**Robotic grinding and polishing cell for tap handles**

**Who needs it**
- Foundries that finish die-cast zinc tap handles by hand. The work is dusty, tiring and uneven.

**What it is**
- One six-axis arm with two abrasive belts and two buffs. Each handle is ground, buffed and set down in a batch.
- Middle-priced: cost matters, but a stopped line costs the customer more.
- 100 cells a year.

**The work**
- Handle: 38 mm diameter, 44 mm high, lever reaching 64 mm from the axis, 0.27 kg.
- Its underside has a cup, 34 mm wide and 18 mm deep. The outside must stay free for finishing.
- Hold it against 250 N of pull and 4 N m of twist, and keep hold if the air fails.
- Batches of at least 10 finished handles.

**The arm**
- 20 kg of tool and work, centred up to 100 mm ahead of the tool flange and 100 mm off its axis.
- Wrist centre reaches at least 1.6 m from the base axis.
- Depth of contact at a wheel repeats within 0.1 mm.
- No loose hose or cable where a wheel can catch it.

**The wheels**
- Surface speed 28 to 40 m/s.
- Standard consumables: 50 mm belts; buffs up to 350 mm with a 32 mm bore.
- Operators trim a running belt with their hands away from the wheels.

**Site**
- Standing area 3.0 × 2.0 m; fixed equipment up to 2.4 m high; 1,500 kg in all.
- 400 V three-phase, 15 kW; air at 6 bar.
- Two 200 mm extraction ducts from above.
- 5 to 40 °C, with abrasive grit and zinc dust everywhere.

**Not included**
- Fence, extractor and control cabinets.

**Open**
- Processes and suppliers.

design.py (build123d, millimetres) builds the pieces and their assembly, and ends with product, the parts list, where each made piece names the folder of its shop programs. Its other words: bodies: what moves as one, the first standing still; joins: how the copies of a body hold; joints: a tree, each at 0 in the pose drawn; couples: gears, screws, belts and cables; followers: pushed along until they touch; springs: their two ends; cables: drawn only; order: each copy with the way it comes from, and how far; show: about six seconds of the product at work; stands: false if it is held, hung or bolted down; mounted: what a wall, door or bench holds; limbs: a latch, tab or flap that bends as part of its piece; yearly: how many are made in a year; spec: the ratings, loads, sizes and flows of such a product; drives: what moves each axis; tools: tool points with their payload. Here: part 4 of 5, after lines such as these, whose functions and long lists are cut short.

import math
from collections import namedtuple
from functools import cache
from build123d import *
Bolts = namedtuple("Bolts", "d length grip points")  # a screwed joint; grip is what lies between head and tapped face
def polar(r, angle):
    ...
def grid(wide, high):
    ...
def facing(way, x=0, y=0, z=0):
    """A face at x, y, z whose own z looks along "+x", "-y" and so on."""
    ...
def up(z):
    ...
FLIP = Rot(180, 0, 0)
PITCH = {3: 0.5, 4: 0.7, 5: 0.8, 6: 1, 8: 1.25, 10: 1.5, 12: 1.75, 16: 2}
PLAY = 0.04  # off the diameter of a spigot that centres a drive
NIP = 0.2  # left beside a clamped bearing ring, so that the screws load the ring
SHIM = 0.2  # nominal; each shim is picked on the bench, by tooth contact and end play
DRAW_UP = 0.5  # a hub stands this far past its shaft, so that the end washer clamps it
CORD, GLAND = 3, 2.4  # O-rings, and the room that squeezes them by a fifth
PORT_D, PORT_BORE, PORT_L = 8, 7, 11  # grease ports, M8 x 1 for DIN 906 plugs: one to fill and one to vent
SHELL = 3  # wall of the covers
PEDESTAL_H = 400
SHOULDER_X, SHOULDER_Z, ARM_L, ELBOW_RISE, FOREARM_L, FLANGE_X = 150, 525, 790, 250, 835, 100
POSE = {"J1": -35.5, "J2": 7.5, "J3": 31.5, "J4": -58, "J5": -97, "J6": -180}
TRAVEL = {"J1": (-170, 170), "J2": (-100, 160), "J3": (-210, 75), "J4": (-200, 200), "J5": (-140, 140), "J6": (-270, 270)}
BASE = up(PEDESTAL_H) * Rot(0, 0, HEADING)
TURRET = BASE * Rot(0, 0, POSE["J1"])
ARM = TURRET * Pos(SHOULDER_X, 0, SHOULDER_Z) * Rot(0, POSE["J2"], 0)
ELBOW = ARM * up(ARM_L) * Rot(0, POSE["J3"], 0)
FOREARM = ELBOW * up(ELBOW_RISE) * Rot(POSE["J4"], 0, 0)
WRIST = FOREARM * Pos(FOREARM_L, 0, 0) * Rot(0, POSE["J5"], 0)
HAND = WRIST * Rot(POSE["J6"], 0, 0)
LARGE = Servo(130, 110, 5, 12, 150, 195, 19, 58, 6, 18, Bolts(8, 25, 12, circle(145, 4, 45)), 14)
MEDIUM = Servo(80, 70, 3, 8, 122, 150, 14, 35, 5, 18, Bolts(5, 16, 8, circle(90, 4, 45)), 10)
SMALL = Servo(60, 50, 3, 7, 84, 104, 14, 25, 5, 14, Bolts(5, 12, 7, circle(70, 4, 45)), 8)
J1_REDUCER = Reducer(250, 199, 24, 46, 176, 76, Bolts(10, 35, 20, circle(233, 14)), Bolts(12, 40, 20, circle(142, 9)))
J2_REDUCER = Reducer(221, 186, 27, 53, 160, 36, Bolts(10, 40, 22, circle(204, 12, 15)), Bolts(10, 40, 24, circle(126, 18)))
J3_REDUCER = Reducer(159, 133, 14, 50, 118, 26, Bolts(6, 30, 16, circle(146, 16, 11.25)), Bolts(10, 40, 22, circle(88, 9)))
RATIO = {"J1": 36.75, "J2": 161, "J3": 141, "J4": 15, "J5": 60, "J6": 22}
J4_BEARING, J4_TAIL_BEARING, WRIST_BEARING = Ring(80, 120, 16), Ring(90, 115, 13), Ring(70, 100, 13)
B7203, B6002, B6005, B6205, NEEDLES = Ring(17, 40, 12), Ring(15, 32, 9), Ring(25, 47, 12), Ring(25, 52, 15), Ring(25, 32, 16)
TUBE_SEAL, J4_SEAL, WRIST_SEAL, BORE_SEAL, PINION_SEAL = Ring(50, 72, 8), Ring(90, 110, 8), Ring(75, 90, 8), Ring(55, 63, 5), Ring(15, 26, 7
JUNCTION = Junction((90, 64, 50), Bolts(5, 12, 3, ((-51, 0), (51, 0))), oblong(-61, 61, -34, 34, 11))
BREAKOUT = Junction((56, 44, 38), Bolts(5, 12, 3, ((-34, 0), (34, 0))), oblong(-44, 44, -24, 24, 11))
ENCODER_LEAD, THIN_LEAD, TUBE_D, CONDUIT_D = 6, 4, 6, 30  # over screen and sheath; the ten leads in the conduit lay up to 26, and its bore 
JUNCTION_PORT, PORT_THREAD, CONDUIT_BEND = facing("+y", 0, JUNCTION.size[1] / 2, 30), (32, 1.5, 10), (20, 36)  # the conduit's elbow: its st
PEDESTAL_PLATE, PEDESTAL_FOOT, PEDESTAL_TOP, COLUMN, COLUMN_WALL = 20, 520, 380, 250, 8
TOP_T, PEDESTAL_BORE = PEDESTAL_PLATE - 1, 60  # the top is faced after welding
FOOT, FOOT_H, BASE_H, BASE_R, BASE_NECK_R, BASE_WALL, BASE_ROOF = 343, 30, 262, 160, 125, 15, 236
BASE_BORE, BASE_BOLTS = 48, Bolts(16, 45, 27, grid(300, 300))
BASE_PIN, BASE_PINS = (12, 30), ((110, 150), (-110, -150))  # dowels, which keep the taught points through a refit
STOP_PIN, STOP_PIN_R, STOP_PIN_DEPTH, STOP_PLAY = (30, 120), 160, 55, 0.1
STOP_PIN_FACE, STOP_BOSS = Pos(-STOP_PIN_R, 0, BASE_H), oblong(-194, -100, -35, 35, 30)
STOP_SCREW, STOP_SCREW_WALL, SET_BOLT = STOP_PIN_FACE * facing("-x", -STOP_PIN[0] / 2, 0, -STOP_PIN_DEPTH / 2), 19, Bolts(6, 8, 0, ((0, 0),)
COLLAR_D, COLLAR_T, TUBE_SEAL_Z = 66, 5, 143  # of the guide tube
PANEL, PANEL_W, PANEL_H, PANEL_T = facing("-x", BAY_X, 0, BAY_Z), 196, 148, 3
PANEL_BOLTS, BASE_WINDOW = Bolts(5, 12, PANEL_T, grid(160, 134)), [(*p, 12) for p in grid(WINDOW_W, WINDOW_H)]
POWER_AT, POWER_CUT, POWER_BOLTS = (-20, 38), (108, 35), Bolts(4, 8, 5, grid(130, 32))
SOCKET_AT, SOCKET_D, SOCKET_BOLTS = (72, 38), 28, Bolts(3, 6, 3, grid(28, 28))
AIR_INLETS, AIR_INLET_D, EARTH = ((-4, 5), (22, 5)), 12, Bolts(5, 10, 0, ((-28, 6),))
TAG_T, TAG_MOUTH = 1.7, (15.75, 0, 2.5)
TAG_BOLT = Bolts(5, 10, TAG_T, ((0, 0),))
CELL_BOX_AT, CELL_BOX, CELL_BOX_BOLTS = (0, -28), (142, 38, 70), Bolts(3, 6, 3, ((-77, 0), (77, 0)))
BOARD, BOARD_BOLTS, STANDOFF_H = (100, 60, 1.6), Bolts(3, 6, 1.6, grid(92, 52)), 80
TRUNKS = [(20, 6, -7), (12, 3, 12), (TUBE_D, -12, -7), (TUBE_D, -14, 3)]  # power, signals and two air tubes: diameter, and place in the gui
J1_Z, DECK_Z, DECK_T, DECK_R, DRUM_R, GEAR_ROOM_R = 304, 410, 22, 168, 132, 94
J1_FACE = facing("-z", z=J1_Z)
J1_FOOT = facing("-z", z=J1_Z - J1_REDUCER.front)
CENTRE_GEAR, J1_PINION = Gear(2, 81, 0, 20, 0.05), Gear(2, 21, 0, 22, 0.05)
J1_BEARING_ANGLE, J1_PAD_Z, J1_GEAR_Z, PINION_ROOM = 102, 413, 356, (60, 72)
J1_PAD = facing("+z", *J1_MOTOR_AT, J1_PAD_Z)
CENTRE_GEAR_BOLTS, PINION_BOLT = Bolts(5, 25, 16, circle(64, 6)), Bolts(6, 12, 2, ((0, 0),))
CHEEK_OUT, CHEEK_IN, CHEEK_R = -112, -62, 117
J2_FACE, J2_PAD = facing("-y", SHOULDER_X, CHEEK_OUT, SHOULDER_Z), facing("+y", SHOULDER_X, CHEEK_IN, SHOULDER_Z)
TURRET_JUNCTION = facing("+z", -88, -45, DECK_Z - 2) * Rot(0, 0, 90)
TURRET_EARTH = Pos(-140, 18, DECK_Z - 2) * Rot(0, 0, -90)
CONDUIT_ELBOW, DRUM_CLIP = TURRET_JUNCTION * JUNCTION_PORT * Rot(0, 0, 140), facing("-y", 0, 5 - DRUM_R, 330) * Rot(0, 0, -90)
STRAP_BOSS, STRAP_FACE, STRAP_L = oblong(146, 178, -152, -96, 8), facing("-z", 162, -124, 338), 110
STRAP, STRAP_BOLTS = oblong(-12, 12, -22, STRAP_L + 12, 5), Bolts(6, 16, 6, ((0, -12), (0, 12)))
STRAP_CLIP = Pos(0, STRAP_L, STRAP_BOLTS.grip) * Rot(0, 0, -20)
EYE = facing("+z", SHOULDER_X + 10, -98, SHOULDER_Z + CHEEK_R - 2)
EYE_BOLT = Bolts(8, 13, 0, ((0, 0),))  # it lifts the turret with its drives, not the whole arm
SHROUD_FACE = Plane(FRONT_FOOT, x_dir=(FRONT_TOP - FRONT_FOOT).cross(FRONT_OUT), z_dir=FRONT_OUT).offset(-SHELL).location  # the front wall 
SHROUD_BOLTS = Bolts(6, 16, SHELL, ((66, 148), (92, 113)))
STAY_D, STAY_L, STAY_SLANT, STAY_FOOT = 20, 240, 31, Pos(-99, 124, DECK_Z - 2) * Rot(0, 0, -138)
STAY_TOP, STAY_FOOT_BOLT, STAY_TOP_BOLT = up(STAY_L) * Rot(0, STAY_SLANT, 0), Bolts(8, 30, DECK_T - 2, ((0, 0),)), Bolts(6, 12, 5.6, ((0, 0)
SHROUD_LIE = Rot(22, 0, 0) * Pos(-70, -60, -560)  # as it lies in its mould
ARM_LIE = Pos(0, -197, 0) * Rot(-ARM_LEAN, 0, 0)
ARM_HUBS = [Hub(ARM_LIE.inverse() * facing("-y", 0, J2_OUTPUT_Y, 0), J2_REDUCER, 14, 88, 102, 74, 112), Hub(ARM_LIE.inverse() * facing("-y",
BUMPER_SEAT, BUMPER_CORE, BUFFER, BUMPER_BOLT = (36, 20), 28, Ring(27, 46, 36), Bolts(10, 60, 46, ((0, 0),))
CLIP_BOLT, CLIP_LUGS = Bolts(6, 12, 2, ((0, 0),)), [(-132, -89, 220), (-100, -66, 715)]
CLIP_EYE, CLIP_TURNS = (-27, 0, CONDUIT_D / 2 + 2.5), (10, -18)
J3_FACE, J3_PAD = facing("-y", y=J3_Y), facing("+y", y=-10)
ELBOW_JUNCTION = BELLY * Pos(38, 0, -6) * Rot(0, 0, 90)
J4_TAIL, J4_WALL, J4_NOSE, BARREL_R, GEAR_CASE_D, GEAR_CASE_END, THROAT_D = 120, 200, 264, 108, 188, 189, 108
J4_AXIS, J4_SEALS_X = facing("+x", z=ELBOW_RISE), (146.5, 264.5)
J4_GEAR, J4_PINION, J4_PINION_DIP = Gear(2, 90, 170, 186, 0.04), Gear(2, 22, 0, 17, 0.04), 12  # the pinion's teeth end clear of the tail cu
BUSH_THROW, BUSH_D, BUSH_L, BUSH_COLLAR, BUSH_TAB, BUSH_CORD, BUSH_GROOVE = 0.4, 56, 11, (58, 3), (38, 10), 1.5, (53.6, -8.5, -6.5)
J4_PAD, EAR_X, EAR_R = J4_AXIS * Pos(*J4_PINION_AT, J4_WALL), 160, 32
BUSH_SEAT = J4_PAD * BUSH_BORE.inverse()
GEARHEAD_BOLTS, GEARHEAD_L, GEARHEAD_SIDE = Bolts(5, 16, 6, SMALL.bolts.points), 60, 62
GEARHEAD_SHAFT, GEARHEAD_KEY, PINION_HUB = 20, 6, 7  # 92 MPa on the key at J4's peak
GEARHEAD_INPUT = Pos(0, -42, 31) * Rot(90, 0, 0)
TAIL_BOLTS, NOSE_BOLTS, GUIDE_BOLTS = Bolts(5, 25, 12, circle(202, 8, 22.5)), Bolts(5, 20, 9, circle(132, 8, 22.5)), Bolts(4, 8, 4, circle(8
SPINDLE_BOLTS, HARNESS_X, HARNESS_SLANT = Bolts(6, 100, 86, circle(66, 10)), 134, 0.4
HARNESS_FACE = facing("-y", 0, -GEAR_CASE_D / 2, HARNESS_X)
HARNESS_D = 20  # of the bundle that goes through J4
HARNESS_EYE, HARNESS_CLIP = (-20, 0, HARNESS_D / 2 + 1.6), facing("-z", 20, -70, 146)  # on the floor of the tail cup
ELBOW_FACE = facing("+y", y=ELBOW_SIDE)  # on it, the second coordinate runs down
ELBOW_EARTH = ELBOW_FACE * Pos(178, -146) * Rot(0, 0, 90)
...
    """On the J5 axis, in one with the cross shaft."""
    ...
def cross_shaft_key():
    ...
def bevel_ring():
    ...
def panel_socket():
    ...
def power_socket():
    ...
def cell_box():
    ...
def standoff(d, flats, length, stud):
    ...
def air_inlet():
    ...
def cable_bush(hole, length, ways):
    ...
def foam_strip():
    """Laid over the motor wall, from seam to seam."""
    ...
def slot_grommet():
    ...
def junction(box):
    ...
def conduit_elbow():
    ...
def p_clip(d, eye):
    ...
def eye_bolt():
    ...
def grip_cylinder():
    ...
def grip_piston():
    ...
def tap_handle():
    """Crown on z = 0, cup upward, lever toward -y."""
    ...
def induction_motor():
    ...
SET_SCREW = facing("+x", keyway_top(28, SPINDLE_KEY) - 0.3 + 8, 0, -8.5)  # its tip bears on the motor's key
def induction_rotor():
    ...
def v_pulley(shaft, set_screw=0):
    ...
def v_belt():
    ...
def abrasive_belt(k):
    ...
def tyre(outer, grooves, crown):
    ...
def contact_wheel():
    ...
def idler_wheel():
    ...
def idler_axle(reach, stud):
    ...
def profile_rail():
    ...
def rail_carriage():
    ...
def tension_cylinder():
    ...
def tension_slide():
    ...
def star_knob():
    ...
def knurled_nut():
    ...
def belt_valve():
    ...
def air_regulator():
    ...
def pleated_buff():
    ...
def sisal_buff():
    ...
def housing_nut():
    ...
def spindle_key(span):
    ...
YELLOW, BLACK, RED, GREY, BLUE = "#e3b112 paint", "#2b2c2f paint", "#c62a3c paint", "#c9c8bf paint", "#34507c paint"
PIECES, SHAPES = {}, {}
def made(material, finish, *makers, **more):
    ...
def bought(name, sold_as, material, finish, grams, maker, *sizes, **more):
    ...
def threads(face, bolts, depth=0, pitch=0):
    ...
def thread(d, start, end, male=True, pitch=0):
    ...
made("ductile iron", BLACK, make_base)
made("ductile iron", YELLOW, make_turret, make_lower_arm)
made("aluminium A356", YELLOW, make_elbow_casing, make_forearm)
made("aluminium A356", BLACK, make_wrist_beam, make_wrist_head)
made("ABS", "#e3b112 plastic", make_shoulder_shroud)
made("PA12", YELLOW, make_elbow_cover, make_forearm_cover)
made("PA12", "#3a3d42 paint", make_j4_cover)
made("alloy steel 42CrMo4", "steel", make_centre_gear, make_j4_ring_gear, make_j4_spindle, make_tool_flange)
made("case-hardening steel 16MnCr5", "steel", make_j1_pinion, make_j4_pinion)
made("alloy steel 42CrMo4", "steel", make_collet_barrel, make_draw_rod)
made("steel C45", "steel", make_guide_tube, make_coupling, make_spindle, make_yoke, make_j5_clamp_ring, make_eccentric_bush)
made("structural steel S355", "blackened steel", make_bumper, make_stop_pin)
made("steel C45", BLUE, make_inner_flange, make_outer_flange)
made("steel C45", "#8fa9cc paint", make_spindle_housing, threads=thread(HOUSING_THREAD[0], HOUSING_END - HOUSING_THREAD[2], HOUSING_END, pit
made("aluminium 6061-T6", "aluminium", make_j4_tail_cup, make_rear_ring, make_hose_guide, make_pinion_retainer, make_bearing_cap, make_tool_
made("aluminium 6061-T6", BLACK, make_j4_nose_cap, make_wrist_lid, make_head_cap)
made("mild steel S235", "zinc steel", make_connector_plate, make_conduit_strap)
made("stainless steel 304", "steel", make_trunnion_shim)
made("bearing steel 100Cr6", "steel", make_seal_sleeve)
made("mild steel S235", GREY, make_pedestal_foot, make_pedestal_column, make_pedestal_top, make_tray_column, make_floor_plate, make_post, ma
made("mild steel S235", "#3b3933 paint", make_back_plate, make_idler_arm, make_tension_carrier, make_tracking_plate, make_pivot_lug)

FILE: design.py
made("mild steel S235", RED, make_drive_plate, make_motor_plate, make_guard_face, make_guard_rim)
made("rubber NBR", "black rubber", make_cover_gasket)
made("acetal (POM)", "#dccb9a plastic", make_nest_tray)
made("acetal (POM)", "black plastic", make_bore_liner)
made("FR4", "green plastic", make_backup_board)

SERVOS = {"Large": LARGE, "Medium": MEDIUM, "Small": SMALL}
for size, rating, grams in (("Large", "2.5 kW 200 V, 10 N m, 5000 rpm", 11000), ("Medium", "1 kW 200 V, 3.6 N m, 5000 rpm", 3800), ("Small", "400 W 200 V, 1.27 N m, 6000 rpm", 1500)):
    m = SERVOS[size]
    sold_as = f"AC servo motor {rating}, flange {m.side}, with thermal protector, spring brake 90 V and absolute encoder"
    for part, material, finish, share, maker in (("case", "aluminium", "#1e1f22 paint", 0.2, servo_case), ("stator", "copper", "copper", 0.4, servo_stator), ("brake", "steel", "steel", 0.16, servo_brake), ("encoder", "PBT", "#b3201c plastic", 0.04, servo_encoder)):
        bought(f"{size} servo {part}", sold_as, material, finish, grams * share, maker, m)
    bought(f"{size} servo rotor", sold_as, "steel", "steel", grams * 0.2, servo_rotor, m, threads=threads(up(-m.shaft_l) * FLIP, PINION_BOLT) if m is LARGE else [])
for axis, r, rating, grams in (("J1", J1_REDUCER, "hollow, size 100C, 980 N m", 19500), ("J2", J2_REDUCER, "size 125N, 1225 N m", 13900), ("J3", J3_REDUCER, "size 42N, 412 N m", 6300)):
    sold_as = f"cycloidal reducer {rating}, {RATIO[axis]} to 1, with angular contact main bearings and output seal"
    bought(f"{axis} reducer case", sold_as, "steel", "blackened steel", grams * 0.33, reducer_case, r)
    bought(f"{axis} reducer carrier", sold_as, "steel", "steel", grams * 0.63, reducer_carrier, r, threads=threads(up(r.front), r.output_bolts))
    if axis == "J1":
        bought("J1 reducer input", sold_as, "steel", "steel", 1200, j1_reducer_input, threads=threads(up(J1_SLEEVE_END) * FLIP, CENTRE_GEAR_BOLTS))
    else:
        bought(f"{axis} reducer input", sold_as, "steel", "steel", grams * 0.025, reducer_input, r, LARGE if axis == "J2" else MEDIUM)
GEARHEAD = f"right-angle hypoid gearbox, flange {GEARHEAD_SIDE}, shaft {GEARHEAD_SHAFT}, {RATIO['J4']} to 1, 30 N m rated and 45 peak, 2 arcmin"
bought("J4 gearhead case", GEARHEAD, "aluminium", "aluminium", 600, gearhead_case, threads=threads(GEARHEAD_INPUT, SMALL.bolts, 9))
bought("J4 gearhead output", GEARHEAD, "steel", "steel", 260, gearhead_output, threads=threads(up(-25) * FLIP, PINION_BOLT))
bought("J4 gearhead input", GEARHEAD, "steel", "steel", 60, gearhead_input)
# A gear maker cuts, hardens and laps the wrist's three pairs to order, and grinds their journals.
for axis, maker in (("J5", j5_hypoid_ring), ("J6", j6_hypoid_ring)):
    sold_as = f"hypoid reducer set, lapped pair, ring 100, {RATIO[axis]} to 1"
    bought(f"{axis} hypoid ring", sold_as, "steel", "steel", 320, maker)
    bought(f"{axis} hypoid pinion", sold_as, "steel", "steel", 590, hypoid_pinion, threads=thread(B7203.bore, 0, PAIR_START + 2, pitch=1))
BEVELS = "bevel gear reducer set, lapped pair, module {}, {} and {} teeth, bore 50".format(BEVEL_MODULE, *BEVEL_TEETH)
bought("Bevel ring", BEVELS, "steel", "steel", 900, bevel_ring, threads=threads(up(63 - NIP), FLANGE_BOLTS))
bought("Bevel pinion", BEVELS, "steel", "steel", 385, bevel_pinion, threads=thread(B6002.bore, CROSS_END, CROSS_END - LOCK_NUT_H - 2, pitch=1))
bought("Needle bearing", "drawn cup needle bearing HK2516, 25 x 32 x 16", "bearing steel", "steel", 27, washer, NEEDLES.bore + PLAY, *NEEDLES[1:])
for name, size, d, outer in (("Pinion nut", 3, B7203.bore, 28), ("Cross shaft nut", 2, B6002.bore, 25)):
    bought(name, f"slotted lock nut KM{size}, M{d} x 1, self-locking", "steel", "steel", 4 * size + 2, lock_nut, d, outer, threads=thread(d, 0, LOCK_NUT_H, False, 1))
for name, inner, outer in (("Pinion shim", 32, B7203.outer), ("J5 ring shim", WRIST_BEARING.bore, 80), ("J6 ring shim", 18, 25), ("Bevel shim", 41, B6005.outer)):
    bought(name, f"shim ring {inner} x {outer} x {SHIM}, steel", "steel", "steel", round((outer**2 - inner**2) / 800, 1), washer, inner + 0.1, outer - 0.1, SHIM)
for name, sold_as, size, grams in (("J4 bearing", "crossed roller bearing 80 x 120 x 16, split outer ring, 42.1 kN", J4_BEARING, 700), ("Wrist bearing", "crossed roller bearing 70 x 100 x 13, split outer ring, 27.7 kN", WRIST_BEARING, 350),
                                   ("Tail bearing", "thin section ball bearing 61818, 90 x 115 x 13", J4_TAIL_BEARING, 280), ("Bearing 7203", "angular contact ball bearing 7203 B, 17 x 40 x 12, matched for preload", B7203, 65),
                                   ("Bearing 6002", "BEARING 6002", B6002, 30), ("Bearing 6005", "BEARING 6005", B6005, 80), ("Bearing 6205", "BEARING 6205-2RS", B6205, 130)):
    bought(f"{name} outer", sold_as, "bearing steel", "steel", grams * 0.55, bearing_ring, size, True)
    bought(f"{name} inner", sold_as, "bearing steel", "steel", grams * 0.45, bearing_ring, size, False)
for name, size, grams in (("Tube seal", TUBE_SEAL, 37), ("J4 seal", J4_SEAL, 55), ("Wrist seal", WRIST_SEAL, 35), ("Bore seal", BORE_SEAL, 8), ("Pinion seal", PINION_SEAL, 5)):
    bought(name, "rotary shaft seal {} x {} x {}, type AS with dust lip, nbr".format(*size), "rubber NBR", "black rubber", grams, shaft_seal, size)
for name, d in (("Motor", LARGE.pilot), ("J3 motor", MEDIUM.pilot), ("Tube", COLLAR_D), ("J1", J1_REDUCER.spigot), ("J2", J2_REDUCER.spigot), ("J3", J3_REDUCER.spigot)):
    bought(f"{name} O-ring", f"O-ring {d - 2 * CORD} x {CORD}, NBR", "rubber NBR", "black rubber", round(d / 36, 1), o_ring, d - 2 * CORD)
bought("Grease plug", "taper screw plug DIN906 M8x1, steel, hexagon socket 4", "steel", "blackened steel", 2.5, grub_screw, PORT_D, 8, threads=thread(PORT_D, 0, -8, pitch=1))
bought("Cup O-ring", "O-ring 182 x 3, NBR", "rubber NBR", "black rubber", 5, o_ring, TAIL_GROOVE[0])
bought("Lid O-ring", "O-ring 115 x 2, NBR", "rubber NBR", "black rubber", 1.4, o_ring, LID_GROOVE[0], LID_CORD)
bought("Bush O-ring", "O-ring 53 x 1.5, NBR", "rubber NBR", "black rubber", 0.4, o_ring, BUSH_GROOVE[0], BUSH_CORD)
bought("Large washer", "large washer 6.4 x 20 x 2", "steel", "zinc steel", 4, washer, 6.4, 20, 2)
bought("End washer", "large washer 6.4 x 28 x 2", "steel", "zinc steel", 9, washer, 6.4, 28, 2)
bought("Pinion washer", "large washer 6.4 x 25 x 2", "steel", "zinc steel", 7, washer, 6.4, 25, 2)
bought("Pulley washer", "large washer 10.5 x 40 x 3", "steel", "zinc steel", 27, washer, 10.5, 40, 3)
bought("Lock washer", "wedge lock washer M10, 10.7 x 16.6 x 2", "steel", "zinc steel", 2, washer, 10.7, 16.6, WASHER_T)
bought("Slot washer", "ISO7089 M10", "steel", "zinc steel", 3.6, washer, 10.5, 20, WASHER_T)
bought("Set screw", "ISO4026 M6x8", "steel", "blackened steel", 1.5, grub_screw, 6, 8)
bought("Countersunk screw", "ISO10642 M{}x{}".format(*BEAM_TOP_BOLT), "steel", "blackened steel", 16, sunk_screw, *BEAM_TOP_BOLT[:2])
bought("Idler nut", "ISO7040 M16", "steel", "zinc steel", 38, nut, 16, 24, 14.8, 4.8)
bought("Tray washer", "ISO7089 M16", "steel", "zinc steel", 11, washer, 17, 30, 3)
bought("Tray sleeve", "spacer sleeve 17 x 22 x 11", "steel", "zinc steel", 13, washer, 17, SLEEVE_D - 0.2, SLEEVE_L)
bought("Cable bush", "split cable clamp grommet 48, four ways", "rubber NBR", "black rubber", 30, cable_bush, BASE_BORE, 16, TRUNKS)
bought("Circlip", "external circlip DIN 471 25 x 1.2", "spring steel", "blackened steel", 2, circlip, flexible=True)
bought("Pinion key", "parallel key DIN 6885 B 5 x 5 x 14", "steel", "steel", 3, pinion_key)
bought("Cross shaft key", "parallel key DIN 6885 B 6 x 6 x 14, hardened", "steel", "steel", 4, cross_shaft_key)
bought("Dowel", "ISO2338 4x16", "steel", "steel", 1.5, dowel, DOWEL_D, DOWEL_L)
bought("Base dowel", "hardened dowel pin ISO 8734 12 x 30", "steel", "steel", 26, dowel, *BASE_PIN)
bought("Bumper sleeve", "polyurethane buffer tube {} x {} x {}, 90 Shore A".format(*BUFFER), "polyurethane rubber", "black rubber", 45, plain_turned, [(BUFFER.bore, 0), (BUFFER.outer, 0), (BUFFER.outer, BUFFER.width, 3), (BUFFER.bore, BUFFER.width)])
bought("Power socket", "keyed heavy-duty panel connector, size 24B, 500 V, contacts 6 x 70 A, 3 x 40 A, 20 x 16 A and earth", "aluminium", "aluminium", 420, power_socket)
bought("Panel socket", "keyed circular panel connector for signals, shell 28, 50 V 5 A", "aluminium", "aluminium", 60, panel_socket)
bought("Cell box", "panel battery box with four alkaline D cells, 6 V", "ABS", "black plastic", 680, cell_box)
bought("Board standoff", "hexagon standoff M3 x 80, male and female", "brass", "brass", 12, standoff, 3, 5.5, STANDOFF_H, PANEL_T, threads=thread(3, 0, -PANEL_T) + thread(3, STANDOFF_H, STANDOFF_H - 6, False))
bought("Guard standoff", "hexagon standoff M10 x 60, male and female", "steel", "zinc steel", 110, standoff, 10, 17, GUARD_DEPTH, 11, threads=thread(10, 0, -11) + thread(10, GUARD_DEPTH, GUARD_DEPTH - 20, False))
bought("Air inlet", "push-in bulkhead union M12 x 1 for 6 mm tube", "brass", "nickel", 25, air_inlet, threads=thread(AIR_INLET_D, 0, -16, pitch=1))
bought("Earth tag", "bare ring terminal 4 mm2, M5", "copper, tinned", "tin", 1.5, earth_tag)
bought("Earth nut", "ISO4032 M5", "steel", "zinc steel", 1.3, nut, 5, 8, 4.7)
bought("Junction", "sealed harness junction with keyed plugs, 500 V 70 A", "PA6", "black plastic", 450, junction, JUNCTION, threads=threads(JUNCTION_PORT, Bolts(PORT_THREAD[0], 0, 0, ((0, 0),)), PORT_THREAD[2] + 3, PORT_THREAD[1]))
bought("Conduit elbow", f"swivel conduit elbow 90 degrees, M32 x 1.5, with clamp for {CONDUIT_D} mm conduit", "PA6", "black plastic", 50, conduit_elbow, threads=thread(PORT_THREAD[0], 0, -PORT_THREAD[2], pitch=PORT_THREAD[1]))

bought("Harness breakout", "moulded cable breakout of the arm harness, unbroken cores", "PA6", "black plastic", 110, junction, BREAKOUT)
for name, d, eye, grams in (("Conduit clip", CONDUIT_D, CLIP_EYE, 21), ("Harness clip", HARNESS_D, HARNESS_EYE, 15), ("Hose clip", 2 * TUBE_D + 1, HOSE_EYE, 10)):
    bought(name, f"cable clamp, P-clip {d} mm, M6, rubber lined", "steel", "zinc steel", grams, p_clip, d, eye)
bought("Hose post", f"hexagon standoff M6 x {HOSE_POST_H}, male and female", "steel", "blackened steel", 16, standoff, 6, 10, HOSE_POST_H, 10, threads=thread(6, 0, -10) + thread(6, HOSE_POST_H, HOSE_POST_H - 12, False))
bought("Lead grommet", f"split cable clamp grommet {LEAD_HOLE_D}, five ways", "rubber NBR", "black rubber", 10, cable_bush, LEAD_HOLE_D, 12, LEAD_WAYS)
bought("Foam strip", "self-adhesive closed-cell EPDM foam strip 10 x 3", "foam", "black rubber", 1, foam_strip)
bought("Hole plug", "rubber blanking plug for a 9.5 mm hole", "rubber NBR", "black rubber", 0.8, dowel, DRIVER_HOLE + 0.5, 8)
bought("Harness grommet", "split rubber edge sleeve for a 34 x 23 slot", "rubber NBR", "black rubber", 2, slot_grommet)
bought("Panel grommet", "rubber cable grommet 20, for a 10 mm lead", "rubber NBR", "black rubber", 2, cable_bush, GROMMET_D, 8, [(10, 0, 0)])
bought("Tool grommet", "split cable clamp grommet 18, for two tubes and a lead", "rubber NBR", "black rubber", 1, washer, 14, 18.6, 7)
bought("Tube union", "push-in straight union for 6 mm tube", "PBT", "black plastic", 5, washer, 6, 12.5, UNION_L)
bought("Eye bolt", "eye bolt DIN 580 M8", "steel", "zinc steel", 47, eye_bolt, threads=thread(8, 0, -EYE_BOLT.length))
GRIP_CYLINDER = "compact air cylinder 40 x 5, double acting, with two reed switches, pilot check valves and push-in fittings"
bought("Grip cylinder", GRIP_CYLINDER, "aluminium", "aluminium", 200, grip_cylinder)
bought("Grip piston", GRIP_CYLINDER, "steel", "chrome", 85, grip_piston, threads=thread(YOKE_BOLT.d, ROD_START, ROD_START + thread_depth(YOKE_BOLT), False))
bought("Tap handle", "die-cast tap handle, the work", "zinc", "chrome", 265, tap_handle, prop=True)
INDUCTION_MOTOR = "IEC induction motor 100L B14, 3 kW, 2880 rpm, 400 V, with thermal protector"
bought("Spindle motor", INDUCTION_MOTOR, "aluminium", BLUE, 17000, induction_motor, threads=threads(FLIP, MOTOR_BOLTS))
bought("Spindle motor rotor", INDUCTION_MOTOR, "steel", "steel", 7000, induction_rotor)
bought("Spindle pulley", "V-pulley SPA 100, bore 25", "cast iron", "blackened steel", 1400, v_pulley, 25)
bought("Motor pulley", "V-pulley SPA 100, bore 28", "cast iron", "blackened steel", 1380, v_pulley, 28, 6, threads=threads(SET_SCREW, SET_BOLT, SET_BOLT.length))
bought("V-belt", f"cogged V-belt XPA {V_BELT_L}, 13 x 10", "rubber", "black rubber", 170, v_belt)
for k, name in enumerate(("Coarse belt", "Fine belt")):
    bought(name, f"abrasive cloth belt 50 x {(2540, 2500)[k]}, grit {(180, 400)[k]}", "fabric", "#8d8c94 plastic", 130, abrasive_belt, k)
for name, sold_as, d, maker, grams, grooves, crown in (("Contact", "serrated contact wheel 300 x 55, bore 32, rubber on aluminium", CONTACT_D, contact_wheel, 4600, 48, 0), ("Idler", "crowned belt idler 190 x 55 with sealed bearings and stub axle", IDLER_D, idler_wheel, 2200, 30, 0.6)):
    bought(f"{name} wheel", sold_as, "aluminium", "aluminium", grams, maker)
    bought(f"{name} tyre", sold_as, "rubber", "black rubber", d * 2.6, tyre, d, grooves, crown)
for name, reach, stud in (("Idler axle", BELT_Z - IDLER_ARM_BOLTS.grip, 42), ("Tension axle", BELT_Z - TRACKING_Z - CARRIER_T, CARRIER_T)):
    bought(name, PIECES["Idler wheel"]["bought"], "steel", "blackened steel", round(250 + 8 * reach), idler_axle, reach, stud, threads=thread(16, -reach, -reach - stud))
TENSIONER = "twin-rod air cylinder 2 x 25 x 40, with reed switch"
bought("Tension cylinder", TENSIONER, "aluminium", "aluminium", 2600, tension_cylinder)
bought("Tension slide", TENSIONER, "steel", "chrome", 1330, tension_slide)
GUIDE = f"profile rail and carriage 20, standard, {RAIL_L} long, 17.8 kN"
bought("Tension rail", GUIDE, "bearing steel", "ground steel", 354, profile_rail)
bought("Tension carriage", GUIDE, "bearing steel", "ground steel", 300, rail_carriage, threads=threads(up(CARRIAGE_H), CARRIAGE_BOLTS, 6))
bought("Pivot pin", "hardened dowel pin {} m6 x {}, steel, ISO 8734".format(*PIVOT_PIN), "hardened steel, 60 HRC", "ground steel", 5.3, dowel, *PIVOT_PIN)
bought("Tracking spring", "die compression spring ISO 10243, 16 x 8, free length 25, 49 N/mm, 245 N at 20", "spring steel", BLUE, 12, washer, *SPRING)
bought("Tracking knob", "star knob 40, M{}x{} stud, DIN 6336".format(*KNOB_STUD), "steel", "blackened steel", 60, star_knob, threads=thread(KNOB_STUD[0], 0, -KNOB_STUD[1]))
bought("Tracking nut", "DIN466 M8", "steel", "zinc steel", 57, knurled_nut)
bought("Lock sleeve", "steel spacer sleeve {} x {} x {}".format(*LOCK_SLEEVE), "steel", "zinc steel", 27, washer, *LOCK_SLEEVE)
bought("Belt valve", "5/2 toggle air valve G1/8 with detent, on its angle bracket", "aluminium", "aluminium", 330, belt_valve)
bought("Air regulator", "air filter regulator G1/4 with gauge and venting shut-off", "aluminium", "aluminium", 380, air_regulator)
bought("Pleated buff", "pleated cotton buff 350 x 65, bore 32", "cotton", "#cbb9a2 plastic", 2200, pleated_buff)
bought("Sisal buff", "stitched sisal buff 320 x 30, bore 32", "sisal", "#a79c8a plastic", 1300, sisal_buff)
bought("Housing nut", "thin hexagon nut M90 x 2", "steel", "zinc steel", 340, housing_nut, threads=thread(90, 0, 14, False, 2))
for name, span in zip(("Spindle key", "Flange key"), SPINDLE_KEYS):
    bought(name, f"parallel key DIN 6885 A 8 x 7 x {span[1] - span[0]}", "steel", "steel", round(0.4 * (span[1] - span[0])), spindle_key, span)
bought("Wave washer", "wave spring washer for bearings, 44 x 51 x 0.5, free height 3.5, 150 N at 2", "spring steel", "blackened steel", 2, wave_washer, flexible=True)

# ---- Where each copy stands, in the order of assembly. A piece comes in along its own z unless another way is given.
# Screws go in with thread locker; caps, retainers, the gearhead and the joints of the J4 and J6 spindles with flange sealant. Neither is a join here

PLACES, MOTORS, BODIES, JOINS, JOINTS, COUPLES, DRIVES, LIMBS, FOLLOWERS, SPRINGS = {}, {}, {"cell": []}, [], [], [], [], [], [], []
OVER, UNDER, FROM_BEHIND = (0, 0, 1), (0, 0, -1), [-400, 0, 0]


def along(place, way=OVER):
    return [round(v, 6) for v in (place * Pos(*way)).position - place.position]


def last(name):
    return f"{name}-{len(PLACES[name])}"


def put(name, body, *places, way=OVER, travel=80, **joins):
    """One step. A keyword such as press="Turret" joins each copy to the latest copy of that piece."""
    copies = []
    for place in places:
        PLACES.setdefault(name, []).append(place)
        copies.append(last(name))
        JOINS.extend([last(name), last(other), how] for how, other in joins.items())
    BODIES.setdefault(body, []).extend(copies)
    return {"put": copies, "from": along(places[0], way), "travel": travel}


def together(*steps):
    return {**steps[0], "put": [copy for step in steps for copy in step["put"]]}


def aside(name, steps, way, travel=120):
    return [{"group": name, "steps": steps}, {"put": [f"@{name}"], "from": way, "travel": travel}]


def sideways(step, *moves):
    """The same step, with its first moves from the side."""
    return {"put": step["put"], "path": [[step["travel"] * v for v in step["from"]], *moves]}


def screws(body, face, bolts, travel=0):
    name = f"Screw M{bolts.d}x{bolts.length}"
    PIECES[name], SHAPES[name] = {"bought": f"ISO4762 M{bolts.d}x{bolts.length}", "finish": "blackened steel"}, lambda: cap_screw(bolts.d, bolts.length)
    return put(name, body, *[face * Pos(u, v, bolts.grip) for u, v in bolts.points], travel=travel or bolts.length + 5)


def bearing(name, outer, inner, place, way=OVER, **joins):
    return together(put(f"{name} outer", outer, place, way=way, **joins), put(f"{name} inner", inner, place))


def hinge(name, on, place, way=OVER, moves=None, **more):
    JOINTS.append({"name": name, "type": "hinge", "on": on, "moves": moves or name, "at": list(place.position), "axis": along(place, way), **more})


def servo(size, axis, body, pad, bolts, sockets, key=0):
    """A motor on its pad, its sockets and its key turned as given; then its screws."""
    hinge(f"{axis} rotor", body, pad)
    MOTORS[axis] = body, pad * Rot(0, 0, sockets), SERVOS[size]
    parts = [put(f"{size} servo {part}", body, pad * Rot(0, 0, sockets), travel=70 if size == "Large" else 40) for part in ("case", "stator", "brake", "encoder")]
    return together(*parts, put(f"{size} servo rotor", f"{axis} rotor", pad * Rot(0, 0, key))), screws(body, pad, bolts, 220)


def gland(name, body, face, depth):
    """The O-ring under a spigot that reaches so deep."""
    return put(f"{name} O-ring", body, face * up(-depth - GLAND / 2))


def plugs(body, frame, ports):
    return [put("Grease plug", body, frame * face, travel=12) for face, _ in ports]


def earth(body, face):
    return put("Earth tag", body, face, travel=20), screws(body, face, TAG_BOLT)


def clip(name, body, face):
    return put(name, body, face, travel=20), screws(body, face, CLIP_BOLT)


def in_mesh(gear, pinion, gear_angle, bearing_angle):
    """The angle at which a pinion's teeth lie in the gear's gaps."""
    return bearing_angle + 180 + (180 + (bearing_angle - gear_angle) * gear.teeth) / pinion.teeth


LINKS = {"J1": ("cell", "turret", TURRET, OVER), "J2": ("turret", "lower arm", ARM, (0, 1, 0)), "J3": ("lower arm", "elbow", ELBOW, (0, 1, 0)),
         "J4": ("elbow", "forearm", FOREARM * Pos(J4_NOSE, 0, 0), (1, 0, 0)), "J5": ("forearm", "head", WRIST, (0, 1, 0)), "J6": ("head", "flange", HAND, (1, 0, 0))}
for axis, (on, moves, frame, way) in LINKS.items():
    hinge(axis, on, frame, way, moves, range=[end - POSE[axis] for end in TRAVEL[axis]])
PANEL_OUT, PANEL_IN = BASE * PANEL * up(PANEL_T), BASE * PANEL * Pos(*CELL_BOX_AT) * FLIP
BASE_EARTH = BASE * PANEL * Pos(*EARTH.points[0]) * Rot(0, 180, 0)
TOOL = HAND * GRIP
TOOL_POINT = TOOL * BARREL_FACE * up(BARREL_L)


def stand(at, column, height):
    return [put("Pedestal foot", "cell", at), put(column, "cell", at * up(PEDESTAL_PLATE), weld="Pedestal foot"), put("Pedestal top", "cell", at * up(height - TOP_T), weld=column),
            put("Base dowel", "cell", *[at * Pos(*pin, height - BASE_PIN[1] / 2) for pin in BASE_PINS], press="Pedestal top")]


def build_j1():
    gear, key = Rot(0, 0, J1_BEARING_ANGLE), in_mesh(CENTRE_GEAR, J1_PINION, J1_BEARING_ANGLE, J1_BEARING_ANGLE)
    pad = TURRET * J1_PAD
    tip = pad * Rot(0, 0, key) * up(-LARGE.shaft_l - DRAW_UP)
    hinge("J1 centre gear", "turret", TURRET * up(J1_Z))
    motor, motor_screws = servo("Large", "J1", "turret", pad, LARGE.bolts, 180, key)
    return [
        put("Turret", "turret", TURRET),
        put("Tube seal", "turret", TURRET * J1_FOOT * up(-TUBE_SEAL_Z - TUBE_SEAL.width), way=UNDER, press="Turret"),
        *plugs("turret", TURRET, TURRET_PORTS),
        gland("J1", "turret", TURRET * J1_FACE, J1_REDUCER.back),
        *aside("J1 reducer", [
            together(put("J1 reducer case", "turret", TURRET * J1_FACE), put("J1 reducer carrier", "cell", BASE * J1_FACE), put("J1 reducer input", "J1 centre gear", TURRET * gear * J1_FACE)),
            put("Centre gear", "J1 centre gear", TURRET * gear * up(J1_GEAR_Z)),
            screws("J1 centre gear", TURRET * gear * up(J1_GEAR_Z + 4), CENTRE_GEAR_BOLTS)], UNDER),
        screws("turret", TURRET * J1_FACE, J1_REDUCER.case_bolts),
        put("Tube O-ring", "cell", BASE * J1_FOOT * up(GLAND / 2)),
        put("Guide tube", "cell", BASE * J1_FOOT * FLIP, way=UNDER, travel=170),
        *aside("base", [put("Base", "cell", BASE), put("Stop pin", "cell", BASE * STOP_PIN_FACE * up(-STOP_PIN_DEPTH)), put("Set screw", "cell", BASE * STOP_SCREW * up(SET_BOLT.length - STOP_PLAY / 2))], UNDER),
        screws("cell", BASE * J1_FOOT, J1_REDUCER.output_bolts),
        put("Cable bush", "cell", BASE * up(BASE_ROOF), way=UNDER, press="Base"),
        gland("Motor", "turret", pad, LARGE.pilot_h),
        *aside("J1 motor", [motor, put("J1 pinion", "J1 rotor", tip, way=UNDER), put("End washer", "J1 rotor", tip * FLIP), screws("J1 rotor", tip * FLIP, PINION_BOLT)], OVER),
        motor_screws,
        put("Junction", "turret", TURRET * TURRET_JUNCTION),
        screws("turret", TURRET * TURRET_JUNCTION, JUNCTION.bolts),
        *earth("turret", TURRET * TURRET_EARTH),
        put("Conduit elbow", "turret", TURRET * CONDUIT_ELBOW, travel=20),
        *clip("Conduit clip", "turret", TURRET * DRUM_CLIP),
        put("Conduit strap", "turret", TURRET * STRAP_FACE, travel=20),
        screws("turret", TURRET * STRAP_FACE, STRAP_BOLTS),
        *clip("Conduit clip", "turret", TURRET * STRAP_FACE * STRAP_CLIP),
        put("Eye bolt", "turret", TURRET * EYE * Rot(0, 0, -30)),
    ]


def build_panel():
    steps = [put("Connector plate", "cell", BASE * PANEL)]
    for name, at, bolts in (("Power socket", POWER_AT, POWER_BOLTS), ("Panel socket", SOCKET_AT, SOCKET_BOLTS)):
        steps += [put(name, "cell", PANEL_OUT * Pos(*at)), screws("cell", PANEL_OUT * Pos(*at), bolts)]
    return [
        *steps,
        put("Cell box", "cell", PANEL_OUT * Pos(*CELL_BOX_AT)),
        screws("cell", PANEL_OUT * Pos(*CELL_BOX_AT), CELL_BOX_BOLTS),
        put("Air inlet", "cell", *[PANEL_OUT * Pos(*at) for at in AIR_INLETS]),
        screws("cell", PANEL_OUT, EARTH),
        put("Earth tag", "cell", BASE_EARTH),
        put("Earth nut", "cell", BASE_EARTH * up(TAG_T)),
        put("Board standoff", "cell", *[PANEL_IN * Pos(*at) for at in BOARD_BOLTS.points]),
        put("Backup board", "cell", PANEL_IN * up(STANDOFF_H)),
        screws("cell", PANEL_IN * up(STANDOFF_H), BOARD_BOLTS),
    ]

def build_j2():
    pad, arm = TURRET * J2_PAD, ARM * ARM_LIE
    return [
        gland("J2", "turret", TURRET * J2_FACE, J2_REDUCER.back),
        together(put("J2 reducer case", "turret", TURRET * J2_FACE), put("J2 reducer carrier", "lower arm", ARM * facing("-y", y=CHEEK_OUT)), put("J2 reducer input", "J2 rotor", TURRET * J2_FACE)),
        screws("turret", TURRET * J2_FACE, J2_REDUCER.case_bolts),
        gland("Motor", "turret", pad, LARGE.pilot_h),
        *servo("Large", "J2", "turret", pad, LARGE.bolts, 180),
        put("Lower arm", "lower arm", arm) | {"from": along(ARM, (0, -1, 0))},
        screws("lower arm", arm * ARM_HUBS[0].face, J2_REDUCER.output_bolts),
        put("Bumper", "lower arm", arm * BUMPER_FACE, travel=30),
        put("Bumper sleeve", "lower arm", arm * BUMPER_FACE, travel=40, press="Bumper"),
        screws("lower arm", arm * BUMPER_FLOOR, BUMPER_BOLT),
        *[step for face in CLIP_FACES for step in clip("Conduit clip", "lower arm", arm * face)],
    ]


def build_elbow():
    fixed, turning, pad = ELBOW * J4_AXIS, FOREARM * facing("+x"), ELBOW * J4_PAD
    shaft = pad * Rot(0, 0, in_mesh(J4_GEAR, J4_PINION, POSE["J4"], -J4_PINION_DIP))
    hinge("J4 pinion", "elbow", pad)
    return [
        put("Elbow casing", "elbow", ELBOW),
        *plugs("elbow", ELBOW, ELBOW_PORTS),
        gland("J3", "elbow", ELBOW * J3_FACE, J3_REDUCER.back),
        together(put("J3 reducer case", "elbow", ELBOW * J3_FACE), put("J3 reducer carrier", "lower arm", ARM * up(ARM_L) * J3_FACE), put("J3 reducer input", "J3 rotor", ELBOW * J3_FACE)),
        screws("elbow", ELBOW * J3_FACE, J3_REDUCER.case_bolts),
        gland("J3 motor", "elbow", ELBOW * J3_PAD, MEDIUM.pilot_h),
        *servo("Medium", "J3", "elbow", ELBOW * J3_PAD, MEDIUM.bolts, -90),
        bearing("J4 bearing", "elbow", "forearm", fixed * up(246)),
        put("J4 nose cap", "elbow", fixed),
        screws("elbow", fixed * up(J4_NOSE), NOSE_BOLTS),
        put("J4 seal", "elbow", fixed * up(J4_SEALS_X[1] + J4_SEAL.width) * FLIP, way=UNDER, press="J4 nose cap"),
        put("J4 spindle", "forearm", turning),
        put("J4 ring gear", "forearm", turning, way=UNDER, travel=140),
        put("Bore liner", "forearm", turning, travel=120),
        *aside("bush", [put("Eccentric bush", "elbow", ELBOW * BUSH_SEAT), put("Bush O-ring", "elbow", ELBOW * BUSH_SEAT * up(sum(BUSH_GROOVE[1:]) / 2), way=UNDER)], along(pad), 20),
        *aside("J4 gearhead", [
            together(put("J4 gearhead case", "elbow", pad), put("J4 gearhead output", "J4 pinion", shaft), put("J4 gearhead input", "J4 rotor", pad * GEARHEAD_INPUT)),
            put("J4 pinion", "J4 pinion", shaft * up(J4_GEAR.end - J4_WALL) * FLIP),
            put("Pinion washer", "J4 pinion", shaft * up(-25 - DRAW_UP) * FLIP),
            screws("J4 pinion", shaft * up(-25 - DRAW_UP) * FLIP, PINION_BOLT)], along(pad), 40),
        screws("elbow", pad, GEARHEAD_BOLTS, 100),  # snug only, until the tail bearing is in and the mesh is set
        *servo("Small", "J4", "elbow", pad * GEARHEAD_INPUT, SMALL.bolts, -90),
        *earth("elbow", ELBOW * ELBOW_EARTH),
        *aside("forearm and wrist", build_forearm(), along(turning)),
        screws("forearm", turning * up(SPINDLE_END) * FLIP, SPINDLE_BOLTS),
        *aside("J4 tail", [
            put("J4 tail cup", "elbow", fixed),
            put("J4 seal", "elbow", fixed * up(J4_SEALS_X[0]), way=UNDER, press="J4 tail cup"),
            bearing("Tail bearing", "elbow", "forearm", fixed * up(155), press="J4 tail cup"),
            put("Cup O-ring", "elbow", fixed * up(sum(TAIL_GROOVE[1:]) / 2))], along(fixed, UNDER), 70),
        put("Harness grommet", "elbow", fixed * HARNESS_FACE, way=UNDER, travel=12, press="J4 tail cup"),
        *clip("Harness clip", "elbow", fixed * HARNESS_CLIP),
        put("Rear ring", "elbow", fixed, way=UNDER),
        screws("elbow", fixed * up(J4_TAIL) * FLIP, TAIL_BOLTS),
        put("Hose guide", "elbow", fixed, way=UNDER),
        screws("elbow", fixed * up(117) * FLIP, GUIDE_BOLTS),
        put("Harness breakout", "elbow", ELBOW * ELBOW_JUNCTION, travel=30),
        screws("elbow", ELBOW * ELBOW_JUNCTION, BREAKOUT.bolts),
        put("Hose post", "elbow", ELBOW * HOSE_POST, travel=20),
        *clip("Hose clip", "elbow", ELBOW * HOSE_POST * up(HOSE_POST_H)),
    ]


def build_head():
    fixed, turning, side = WRIST * facing("+x"), HAND * facing("+x"), WRIST * facing("+y")
    hinge("J6 cross shaft", "head", side * up(TRUNNION_END))
    return [
        put("Wrist head", "head", WRIST),
        put("Seal sleeve", "head", side, press="Wrist head"),
        put("Bore seal", "head", fixed * up(3), travel=100, press="Wrist head"),
        put("Bevel ring", "flange", turning, travel=100),
        bearing("Wrist bearing", "head", "flange", fixed * up(J6_SEAT)),
        *aside("head cap", [put("Head cap", "head", fixed * up(HEAD_END + NIP)), put("Wrist seal", "head", fixed * up(FLANGE_SEAL_X + WRIST_SEAL.width) * FLIP, press="Head cap")], along(fixed)),
        screws("head", fixed * up(HEAD_END + NIP), CAP_BOLTS),
        put("Tool flange", "flange", turning),
        screws("flange", turning * up(FLANGE[0][1]), FLANGE_BOLTS),
        put("Dowel", "head", *[side * Pos(*at, TRUNNION_END - 12.2) for at in GEAR_DOWELS], press="Wrist head"),
        put("Bevel pinion", "J6 cross shaft", side),
        put("Bevel shim", "head", side * up(BEVEL_BEARING_Y - SHIM)),
        bearing("Bearing 6005", "head", "J6 cross shaft", side * up(BEVEL_BEARING_Y)),
        put("Circlip", "J6 cross shaft", side * up(BEVEL_BEARING_END)),
        put("Bevel shim", "head", side * up(BEVEL_BEARING_END)),
    ]


def build_wrist():
    fixed, side = FOREARM * J5_AXIS, WRIST * facing("+y")
    clamp = fixed * up(J5_SEAT + WRIST_BEARING.width)
    steps = [
        put("Wrist beam", "forearm", FOREARM),
        put("Wrist seal", "forearm", fixed * up(BEAM_IN), press="Wrist beam"),
        bearing("Wrist bearing", "forearm", "head", fixed * up(J5_SEAT)),
        put("J5 clamp ring", "forearm", clamp),
        screws("forearm", clamp, CLAMP_BOLTS),
        *aside("head", build_head(), along(fixed, UNDER)),
        put("J5 ring shim", "head", side * up(J5_SEAT + WRIST_BEARING.width)),
        put("Trunnion shim", "head", side * up(TRUNNION_END)),
        put("J5 hypoid ring", "head", side),
        screws("head", side * up(TRUNNION_END), J5_GEAR_BOLTS),
    ]
    for axis, (y, z) in zip(("J5", "J6"), WRIST_DRIVES):
        root = FOREARM * facing("+x", FOREARM_END, y, z)
        steps += [
            put("Needle bearing", "forearm", root * up(NEEDLE_FLOOR - NEEDLES.width), way=UNDER, travel=160, press="Wrist beam"),
            put("Pinion shim", "forearm", root * up(PAIR_END), way=UNDER),
            *aside(f"{axis} pinion and bearings", [
                put(f"{axis} hypoid pinion", f"{axis} rotor", root),
                *[bearing("Bearing 7203", "forearm", f"{axis} rotor", root * up(PAIR_END - k * B7203.width), UNDER) for k in (1, 2)],
                put("Pinion nut", f"{axis} rotor", root * up(PAIR_START) * FLIP)], along(root, UNDER), 200),
            put("Pinion shim", "forearm", root * up(PAIR_START - SHIM), way=UNDER),
            put("Pinion retainer", "forearm", root, way=UNDER),
            put("Pinion seal", "forearm", root * up(-9), way=UNDER, press="Pinion retainer"),
            put("Pinion key", f"{axis} rotor", root, way=(1, 0, 0), travel=10),
            put("Coupling", f"{axis} rotor", root * up(-54), way=UNDER),
        ]
    return [
        *steps,
        put("J6 ring shim", "J6 cross shaft", side * up(J6_RING_Y - SHIM)),
        put("Cross shaft key", "J6 cross shaft", side, way=(1, 0, 0), travel=10),
        put("J6 hypoid ring", "J6 cross shaft", side),
        bearing("Bearing 6002", "forearm", "J6 cross shaft", fixed * up(CROSS_BEARING_Y)),
        put("Cross shaft nut", "J6 cross shaft", side * up(CROSS_END - LOCK_NUT_H)),
        put("Dowel", "forearm", *[fixed * Pos(*at, BEAM_OUT + LID_DOWEL_OUT - DOWEL_L) for at in LID_DOWELS], press="Wrist beam"),
        *aside("lid", [put("Wrist lid", "forearm", fixed * up(BEAM_OUT)), put("Lid O-ring", "forearm", fixed * up(BEAM_OUT + sum(LID_GROOVE[1:]) / 2), way=UNDER)], along(fixed)),
        screws("forearm", fixed * up(BEAM_OUT), LID_BOLTS),
        *plugs("forearm", fixed * up(BEAM_OUT), LID_PORTS),
    ]


def build_forearm():
    """On the bench. The screws are laid into the bay, and a long driver reaches them over the rear wall or through it."""
    from_bay = along(FOREARM, (0, 150, 0))
    steps = [
        put("Forearm", "forearm", FOREARM),
        put("Lead grommet", "forearm", FOREARM * LEAD_HOLE * up(-13), press="Forearm"),
        *[put("Tube union", "forearm", FOREARM * facing("+x", *at), travel=300) for pair in UNIONS for at in pair],
        *aside("wrist", build_wrist(), along(FOREARM, (1, 0, 0))),
        sideways(screws("forearm", FOREARM * BEAM_ROOT, BEAM_BOLTS), from_bay),
        put("Countersunk screw", "forearm", FOREARM * SINK_FACE * up((SUNK_HEAD - SINK_D) / 2)),
    ]
    for axis, (y, z) in zip(("J5", "J6"), WRIST_DRIVES):
        motor, motor_screws = servo("Small", axis, "forearm", FOREARM * facing("-x", MOTOR_WALL, y, z), WRIST_MOTOR_BOLTS._replace(grip=SMALL.flange), 180)
        steps += [sideways(motor, from_bay), sideways(motor_screws | {"travel": 185}, from_bay)]
    return [*steps, *earth("forearm", FOREARM * FOREARM_EARTH), put("Hole plug", "forearm", *[FOREARM * facing("-x", FOREARM_START) * Pos(*at, -8) for at in DRIVER_HOLES], travel=12, press="Forearm")]


def build_gripper():
    flange = HAND * facing("+x", FLANGE_X)
    JOINTS.append({"name": "grip", "type": "slide", "on": "flange", "moves": "draw rod", "at": list(TOOL_POINT.position), "axis": along(TOOL), "range": [-GRIP_DRAW, GRIP_STROKE]})
    for k, (u, v) in enumerate(grid(CUP_D, CUP_D)):
        root, finger = TOOL * BARREL_FACE * Rot(0, 0, 45 + 90 * k) * Pos(CONE_D / 2, 0, BARREL_L - SLIT_L), f"finger {k + 1}"
        LIMBS.append({"name": finger, "of": "Collet barrel-1", "box": [[min(u, 0), min(v, 0), BARREL_L - SLIT_L], [max(u, 0), max(v, 0), BARREL_L]], "at": list(root.position), "axis": along(root, (0, 1, 0)), "range": [0, FINGER_BEND]})
        FOLLOWERS.append({"joint": finger, "between": ["Collet barrel-1", "Draw rod-1"], "toward": -1})
    return [
        put("Dowel", "flange", flange * Pos(*TOOL_DOWEL, -DOWEL_L / 2), press="Tool flange"),
        put("Tool adapter", "flange", flange, travel=20),
        screws("flange", flange, TOOL_BOLTS, 65),
        put("Tool grommet", "flange", flange * TUBE_EXIT * up(14), press="Tool adapter"),
        put("Dowel", "flange", HAND * BRACKET_FACE * Pos(*ADAPTER_DOWEL, -DOWEL_L / 2), press="Tool adapter"),
        put("Angle bracket", "flange", HAND * BRACKET_FACE, travel=20),
        screws("flange", HAND * BRACKET_FACE, BRACKET_BOLTS, 65),
        put("Dowel", "flange", *[TOOL * Pos(*at, -DOWEL_L / 2) for at in PLATE_DOWELS], press="Angle bracket"),
        *aside("gripper", [
            put("Gripper plate", "flange", TOOL),
            put("Collet barrel", "flange", TOOL * BARREL_FACE),
            screws("flange", TOOL * BARREL_FACE * FLIP, BARREL_BOLTS),
            put("Draw rod", "draw rod", TOOL * BARREL_FACE, travel=170),
            together(put("Grip cylinder", "flange", TOOL * CYLINDER_FACE), put("Grip piston", "draw rod", TOOL * CYLINDER_FACE)),
            screws("flange", TOOL * CYLINDER_FACE, CYLINDER_BOLTS),
            put("Yoke", "draw rod", TOOL * up(YOKE_Z) * Rot(0, 180, 0)),
            screws("draw rod", TOOL * up(YOKE_Z) * Rot(0, 180, 0), YOKE_BOLT)], along(TOOL), 20),
        screws("flange", TOOL, GRIP_PLATE_BOLTS),
        put("Tap handle", "flange", TOOL_POINT * up(HANDLE_H - HANDLE_CUP) * FLIP, way=UNDER, travel=20),
    ]


def build_robot():
    return [
        *stand(Location(), "Pedestal column", PEDESTAL_H),
        *aside("base and turret", build_j1(), OVER),
        *[sideways(screws("cell", BASE, BASE_BOLTS._replace(points=[at])), along(BASE, (*at, 0))) for at in BASE_BOLTS.points],
        *aside("connector plate", build_panel(), along(PANEL_OUT)),
        screws("cell", BASE * PANEL, PANEL_BOLTS),
        *build_j2(),
        *aside("elbow and forearm", build_elbow(), along(ARM, (0, 1, 0))),
        screws("lower arm", ARM * ARM_LIE * ARM_HUBS[1].face, J3_REDUCER.output_bolts),
        put("Cover gasket", "forearm", FOREARM * facing("+y", y=SEAM_Y)),
        put("Foam strip", "forearm", FOREARM, way=(0, 1, 0), glue="Forearm"),
        put("Forearm cover", "forearm", FOREARM, way=(0, 1, 0)),
        screws("forearm", FOREARM * facing("+y", y=SEAM_Y), FOREARM_COVER_BOLTS),
        put("J4 cover", "elbow", ELBOW, way=(0, 1, 0), travel=100),
        screws("elbow", ELBOW * ELBOW_FACE, J4_COVER_BOLTS),
        put("Elbow cover", "elbow", ELBOW, way=(0, 1, 0)),
        screws("elbow", ELBOW * ELBOW_FACE, ELBOW_COVER_BOLTS),
        put("Shroud stay", "turret", TURRET * STAY_FOOT, travel=260),
        screws("turret", TURRET * STAY_FOOT * FLIP, STAY_FOOT_BOLT),
        put("Shoulder shroud", "turret", TURRET * SHROUD_LIE.inverse(), travel=320) | {"from": along(TURRET, (0.1, 0, 1))},
        put("Large washer", "turret", *[TURRET * SHROUD_FACE * Pos(*at, SHELL) for at in SHROUD_BOLTS.points]),
        screws("turret", TURRET * SHROUD_FACE * up(2), SHROUD_BOLTS),
        put("Large washer", "turret", TURRET * STAY_FOOT * STAY_TOP * up(STAY_TOP_BOLT.grip - 2)),
        screws("turret", TURRET * STAY_FOOT * STAY_TOP, STAY_TOP_BOLT),
        *build_gripper(),
    ]


def build_grinder_frame():
    steps = [put("Floor plate", "cell", Location()), put("Table leg", "cell", *[Pos(x, TABLE_Y + POST / 2, FLOOR_T) for x in POSTS_X], weld="Floor plate")]
    for side, y in zip(SIDES[::-1], POSTS_Y[::-1]):
        steps += [put("Post", "cell", *[Pos(x, y, FLOOR_T) for x in POSTS_X[::-1]], weld="Floor plate"), put("Drive plate", "cell", side, way=UNDER, weld="Post")]
        JOINS.append([last("Drive plate"), steps[-2]["put"][0], "weld"])
    for k, x in enumerate(POSTS_X[::-1], 1):
        steps += [put("Sill", "cell", facing("+y", x, FRAME_Y[0] + POST, FLOOR_T + POST / 2), way=(0, -1, 0), travel=560, weld="Floor plate"), put("Top rail", "cell", facing("+y", x, FRAME_Y[0], POST_TOP + POST / 2), way=(0, -1, 0))]
        JOINS.extend([last(tie), post, "weld"] for tie, post in (("Sill", f"Post-{k}"), ("Sill", f"Table leg-{3 - k}"), ("Top rail", f"Post-{k}"), ("Top rail", f"Post-{k + 2}")))
    rear, apron = facing("+x", FRAME_X[0] - CLADDING), facing("-y", y=TABLE_Y + PANEL_SHEET)
    JOINS.extend([["Roof panel-1", "Top rail-1", "weld"], ["Table rail-1", "Table leg-1", "weld"], *(["Rear panel-1", member, "weld"] for member in ("Post-1", "Sill-1", "Top rail-1"))])
    return [
        *steps,
        put("Table side", "cell", facing("+x", POSTS_X[0] + POST / 2), weld="Post"),
        put("Table rail", "cell", facing("+x", POSTS_X[1] + POST / 2, TABLE_Y + TABLE_RAIL[0] / 2, TABLE_Z - FLOOR_T - TABLE_RAIL[0] / 2), way=(0, 1, 0), travel=100, weld="Table leg"),
        put("Table top", "cell", up(TABLE_Z - FLOOR_T), weld="Table leg"),
        put("Back plate", "cell", BACK_FACE * up(-BACK_PLATE_T), weld="Post"),
        put("Partition", "cell", facing("-y", y=PARTITION_Y), weld="Table top"),
        put("Roof panel", "cell", up(POST_TOP + POST), weld="Top rail"),
        put("Rear panel", "cell", rear, way=UNDER, weld="Partition"),
        put("Panel grommet", "cell", *[rear * Pos(*at, -3) for at in MOTOR_LEADS], way=UNDER, press="Rear panel"),
        put("Apron cleat", "cell", *[apron * Pos(*at, -FLOOR_T) for at in CLEATS_AT], weld="Table top"),  # welded behind and at the ends, so that the apron lies flat
        put("Apron", "cell", apron),
        *[screws("cell", apron * Pos(*at), APRON_BOLTS) for at in CLEATS_AT],
        put("Junction", "cell", FLOOR_JUNCTION),
        screws("cell", FLOOR_JUNCTION, JUNCTION.bolts),
        *earth("cell", FLOOR_EARTH),
        sideways(put("Air inlet", "cell", BACK_FACE * Pos(*REGULATOR_FEED, -BACK_PLATE_T) * FLIP, travel=30), [0, 0, -500], [0, 250, 0]),
    ]


def locked_screw(body, face, bolt):
    return put("Lock washer", body, face * up(bolt.grip - WASHER_T)), screws(body, face, bolt)


def build_spindle(name, side, k, wheel):
    """A spindle with its wheel, and the motor and V-belt that turn it."""
    at, motor, rotor = side * Pos(*SPINDLES_AT[k]), side * Pos(*MOTORS_AT[k]), f"{name} motor"
    plate, flange = motor * up(DRIVE_PLATE_T), motor * up(2 * DRIVE_PLATE_T)
    hinge(rotor, "cell", motor)
    hinge(name, "cell", at)
    steps = [
        *aside(f"{name} cartridge", [
            put("Spindle housing", "cell", at),
            put("Wave washer", "cell", at * up(B6205.width), way=UNDER),
            bearing("Bearing 6205", "cell", name, at, UNDER),
            put("Spindle", name, at, travel=240),
            bearing("Bearing 6205", "cell", name, at * up(160)),
            put("Bearing cap", "cell", at),
            screws("cell", at * up(HOUSING_END), BEARING_CAP_BOLTS),
            *[put(key, name, at * key_face(*span), travel=10) for key, span in zip(("Spindle key", "Flange key"), SPINDLE_KEYS)]], along(at), 70),
        screws("cell", at * up(DRIVE_PLATE_T), HOUSING_BOLTS, 300),
        *[put("Housing nut", "cell", at * up(z) * Rot(0, 0, turn), travel=110) for z, turn in ((145, 0), (159, 25)) if "buff" in name],  # jammed against each other
        put("Inner flange", name, at),
        together(*[put(part, name, at * up(WHEEL_Z), travel=45) for part in wheel]),
        sideways(put("Outer flange", name, at, travel=50), [300, 0, 0]),
        *locked_screw(name, at * up(SPINDLE[-1][1]), END_BOLT),
        put("Motor plate", "cell", plate, way=(1, 0, 0), travel=220),
        put("Slot washer", "cell", *[motor * FLIP * Pos(*hole) for hole in SLIDE_BOLTS.points]),
        screws("cell", plate * FLIP, SLIDE_BOLTS),
        together(put("Spindle motor", "cell", flange * Rot(0, 0, 180), travel=480), put("Spindle motor rotor", rotor, flange)),
        screws("cell", flange * FLIP, MOTOR_BOLTS),
        put("Motor pulley", rotor, motor, way=UNDER),
        put("Set screw", rotor, motor * SET_SCREW, travel=12),
        put("Spindle pulley", name, at, way=UNDER),
        put("Pulley washer", name, at * up(PULLEY_Z[0]) * FLIP),
        *locked_screw(name, at * up(SPINDLE[0][1]) * FLIP, PULLEY_BOLT),
    ]
    slant = math.degrees(math.atan2(MOTORS_AT[k][1] - SPINDLES_AT[k][1], MOTORS_AT[k][0] - SPINDLES_AT[k][0]))
    steps.append({"put": put("V-belt", "cell", at * Rot(0, 0, slant))["put"], "in_place": "wound"})
    COUPLES.append({"follows": name, "drive": rotor, "between": [last("Spindle pulley"), last("Motor pulley")], "belt": last("V-belt")})
    DRIVES.append({"joint": rotor, "by": [last("Spindle motor"), last("Spindle motor rotor")], "rated": 9.9, "peak": 15, "speed": 2880 * 6})  # the motor could peak at 25; its inverter caps it
    return steps

def build_tracking(name, slide, unit):
    """The rocking plate of a tension pulley, with its spring, knob and lock nut."""
    plate, knob, lock, pitch = f"{name} tracking", f"{name} knob", f"{name} lock nut", PITCH[KNOB_STUD[0]]
    rocker, spring, sleeve = unit * up(TRACKING_Z), unit * Pos(0, SPRING_Y, CARRIER_TOP - SPRING_SINK), unit * Pos(0, KNOB_Y, CARRIAGE_H) * FLIP
    lugs, turn = [unit * Pos(*at, CARRIER_TOP) for at in LUGS_AT], round(360 * polar(KNOB_Y, TRACKING_TILT)[1] / pitch, -1)
    steps = [
        put("Tracking spring", slide, spring, travel=20),
        *aside(plate, [
            put("Tracking plate", plate, rocker),
            *[put("Pivot pin", plate, rocker * face * up(-PIVOT_PIN[1] / 2), press="Tracking plate") for face in PIVOT_FACES],
            *[put("Pivot lug", slide, lug, way=(side, 0, 0)) for lug, side in zip(lugs, (1, -1))]], along(unit), 40),
        *[sideways(screws(slide, lug, LUG_BOLTS, 40), FROM_BEHIND) for lug in lugs],
        put("Lock sleeve", slide, sleeve, travel=50),
        *aside(knob, [put("Tracking knob", knob, rocker * Pos(0, KNOB_Y, -KNOB_STUD[1]) * FLIP), put("Tracking nut", lock, sleeve * up(LOCK_SLEEVE.width), way=UNDER, travel=90)], along(sleeve), 80),
    ]
    hinge(plate, slide, rocker * up(CARRIER_T / 2), (1, 0, 0), range=[-1.1 * TRACKING_TILT, 1.1 * TRACKING_TILT])
    screw = {"type": "screw", "at": list(sleeve.position), "axis": along(unit), "pitch": pitch, "holds_by": [last("Tracking nut"), last("Lock sleeve")]}
    JOINTS.extend([{"name": knob, "on": slide, "moves": knob, "range": [-turn, turn], "after": {lock: -2 * turn}, **screw}, {"name": lock, "on": knob, "moves": lock, "range": [-2 * turn, 0], **screw}])
    FOLLOWERS.append({"joint": plate, "between": [last("Tracking plate"), last("Tracking knob")], "toward": -1})
    SPRINGS.append({"copy": last("Tracking spring"), "from": [slide, list(spring.position)], "to": [plate, list((spring * up(SPRING.width)).position)]})
    return steps
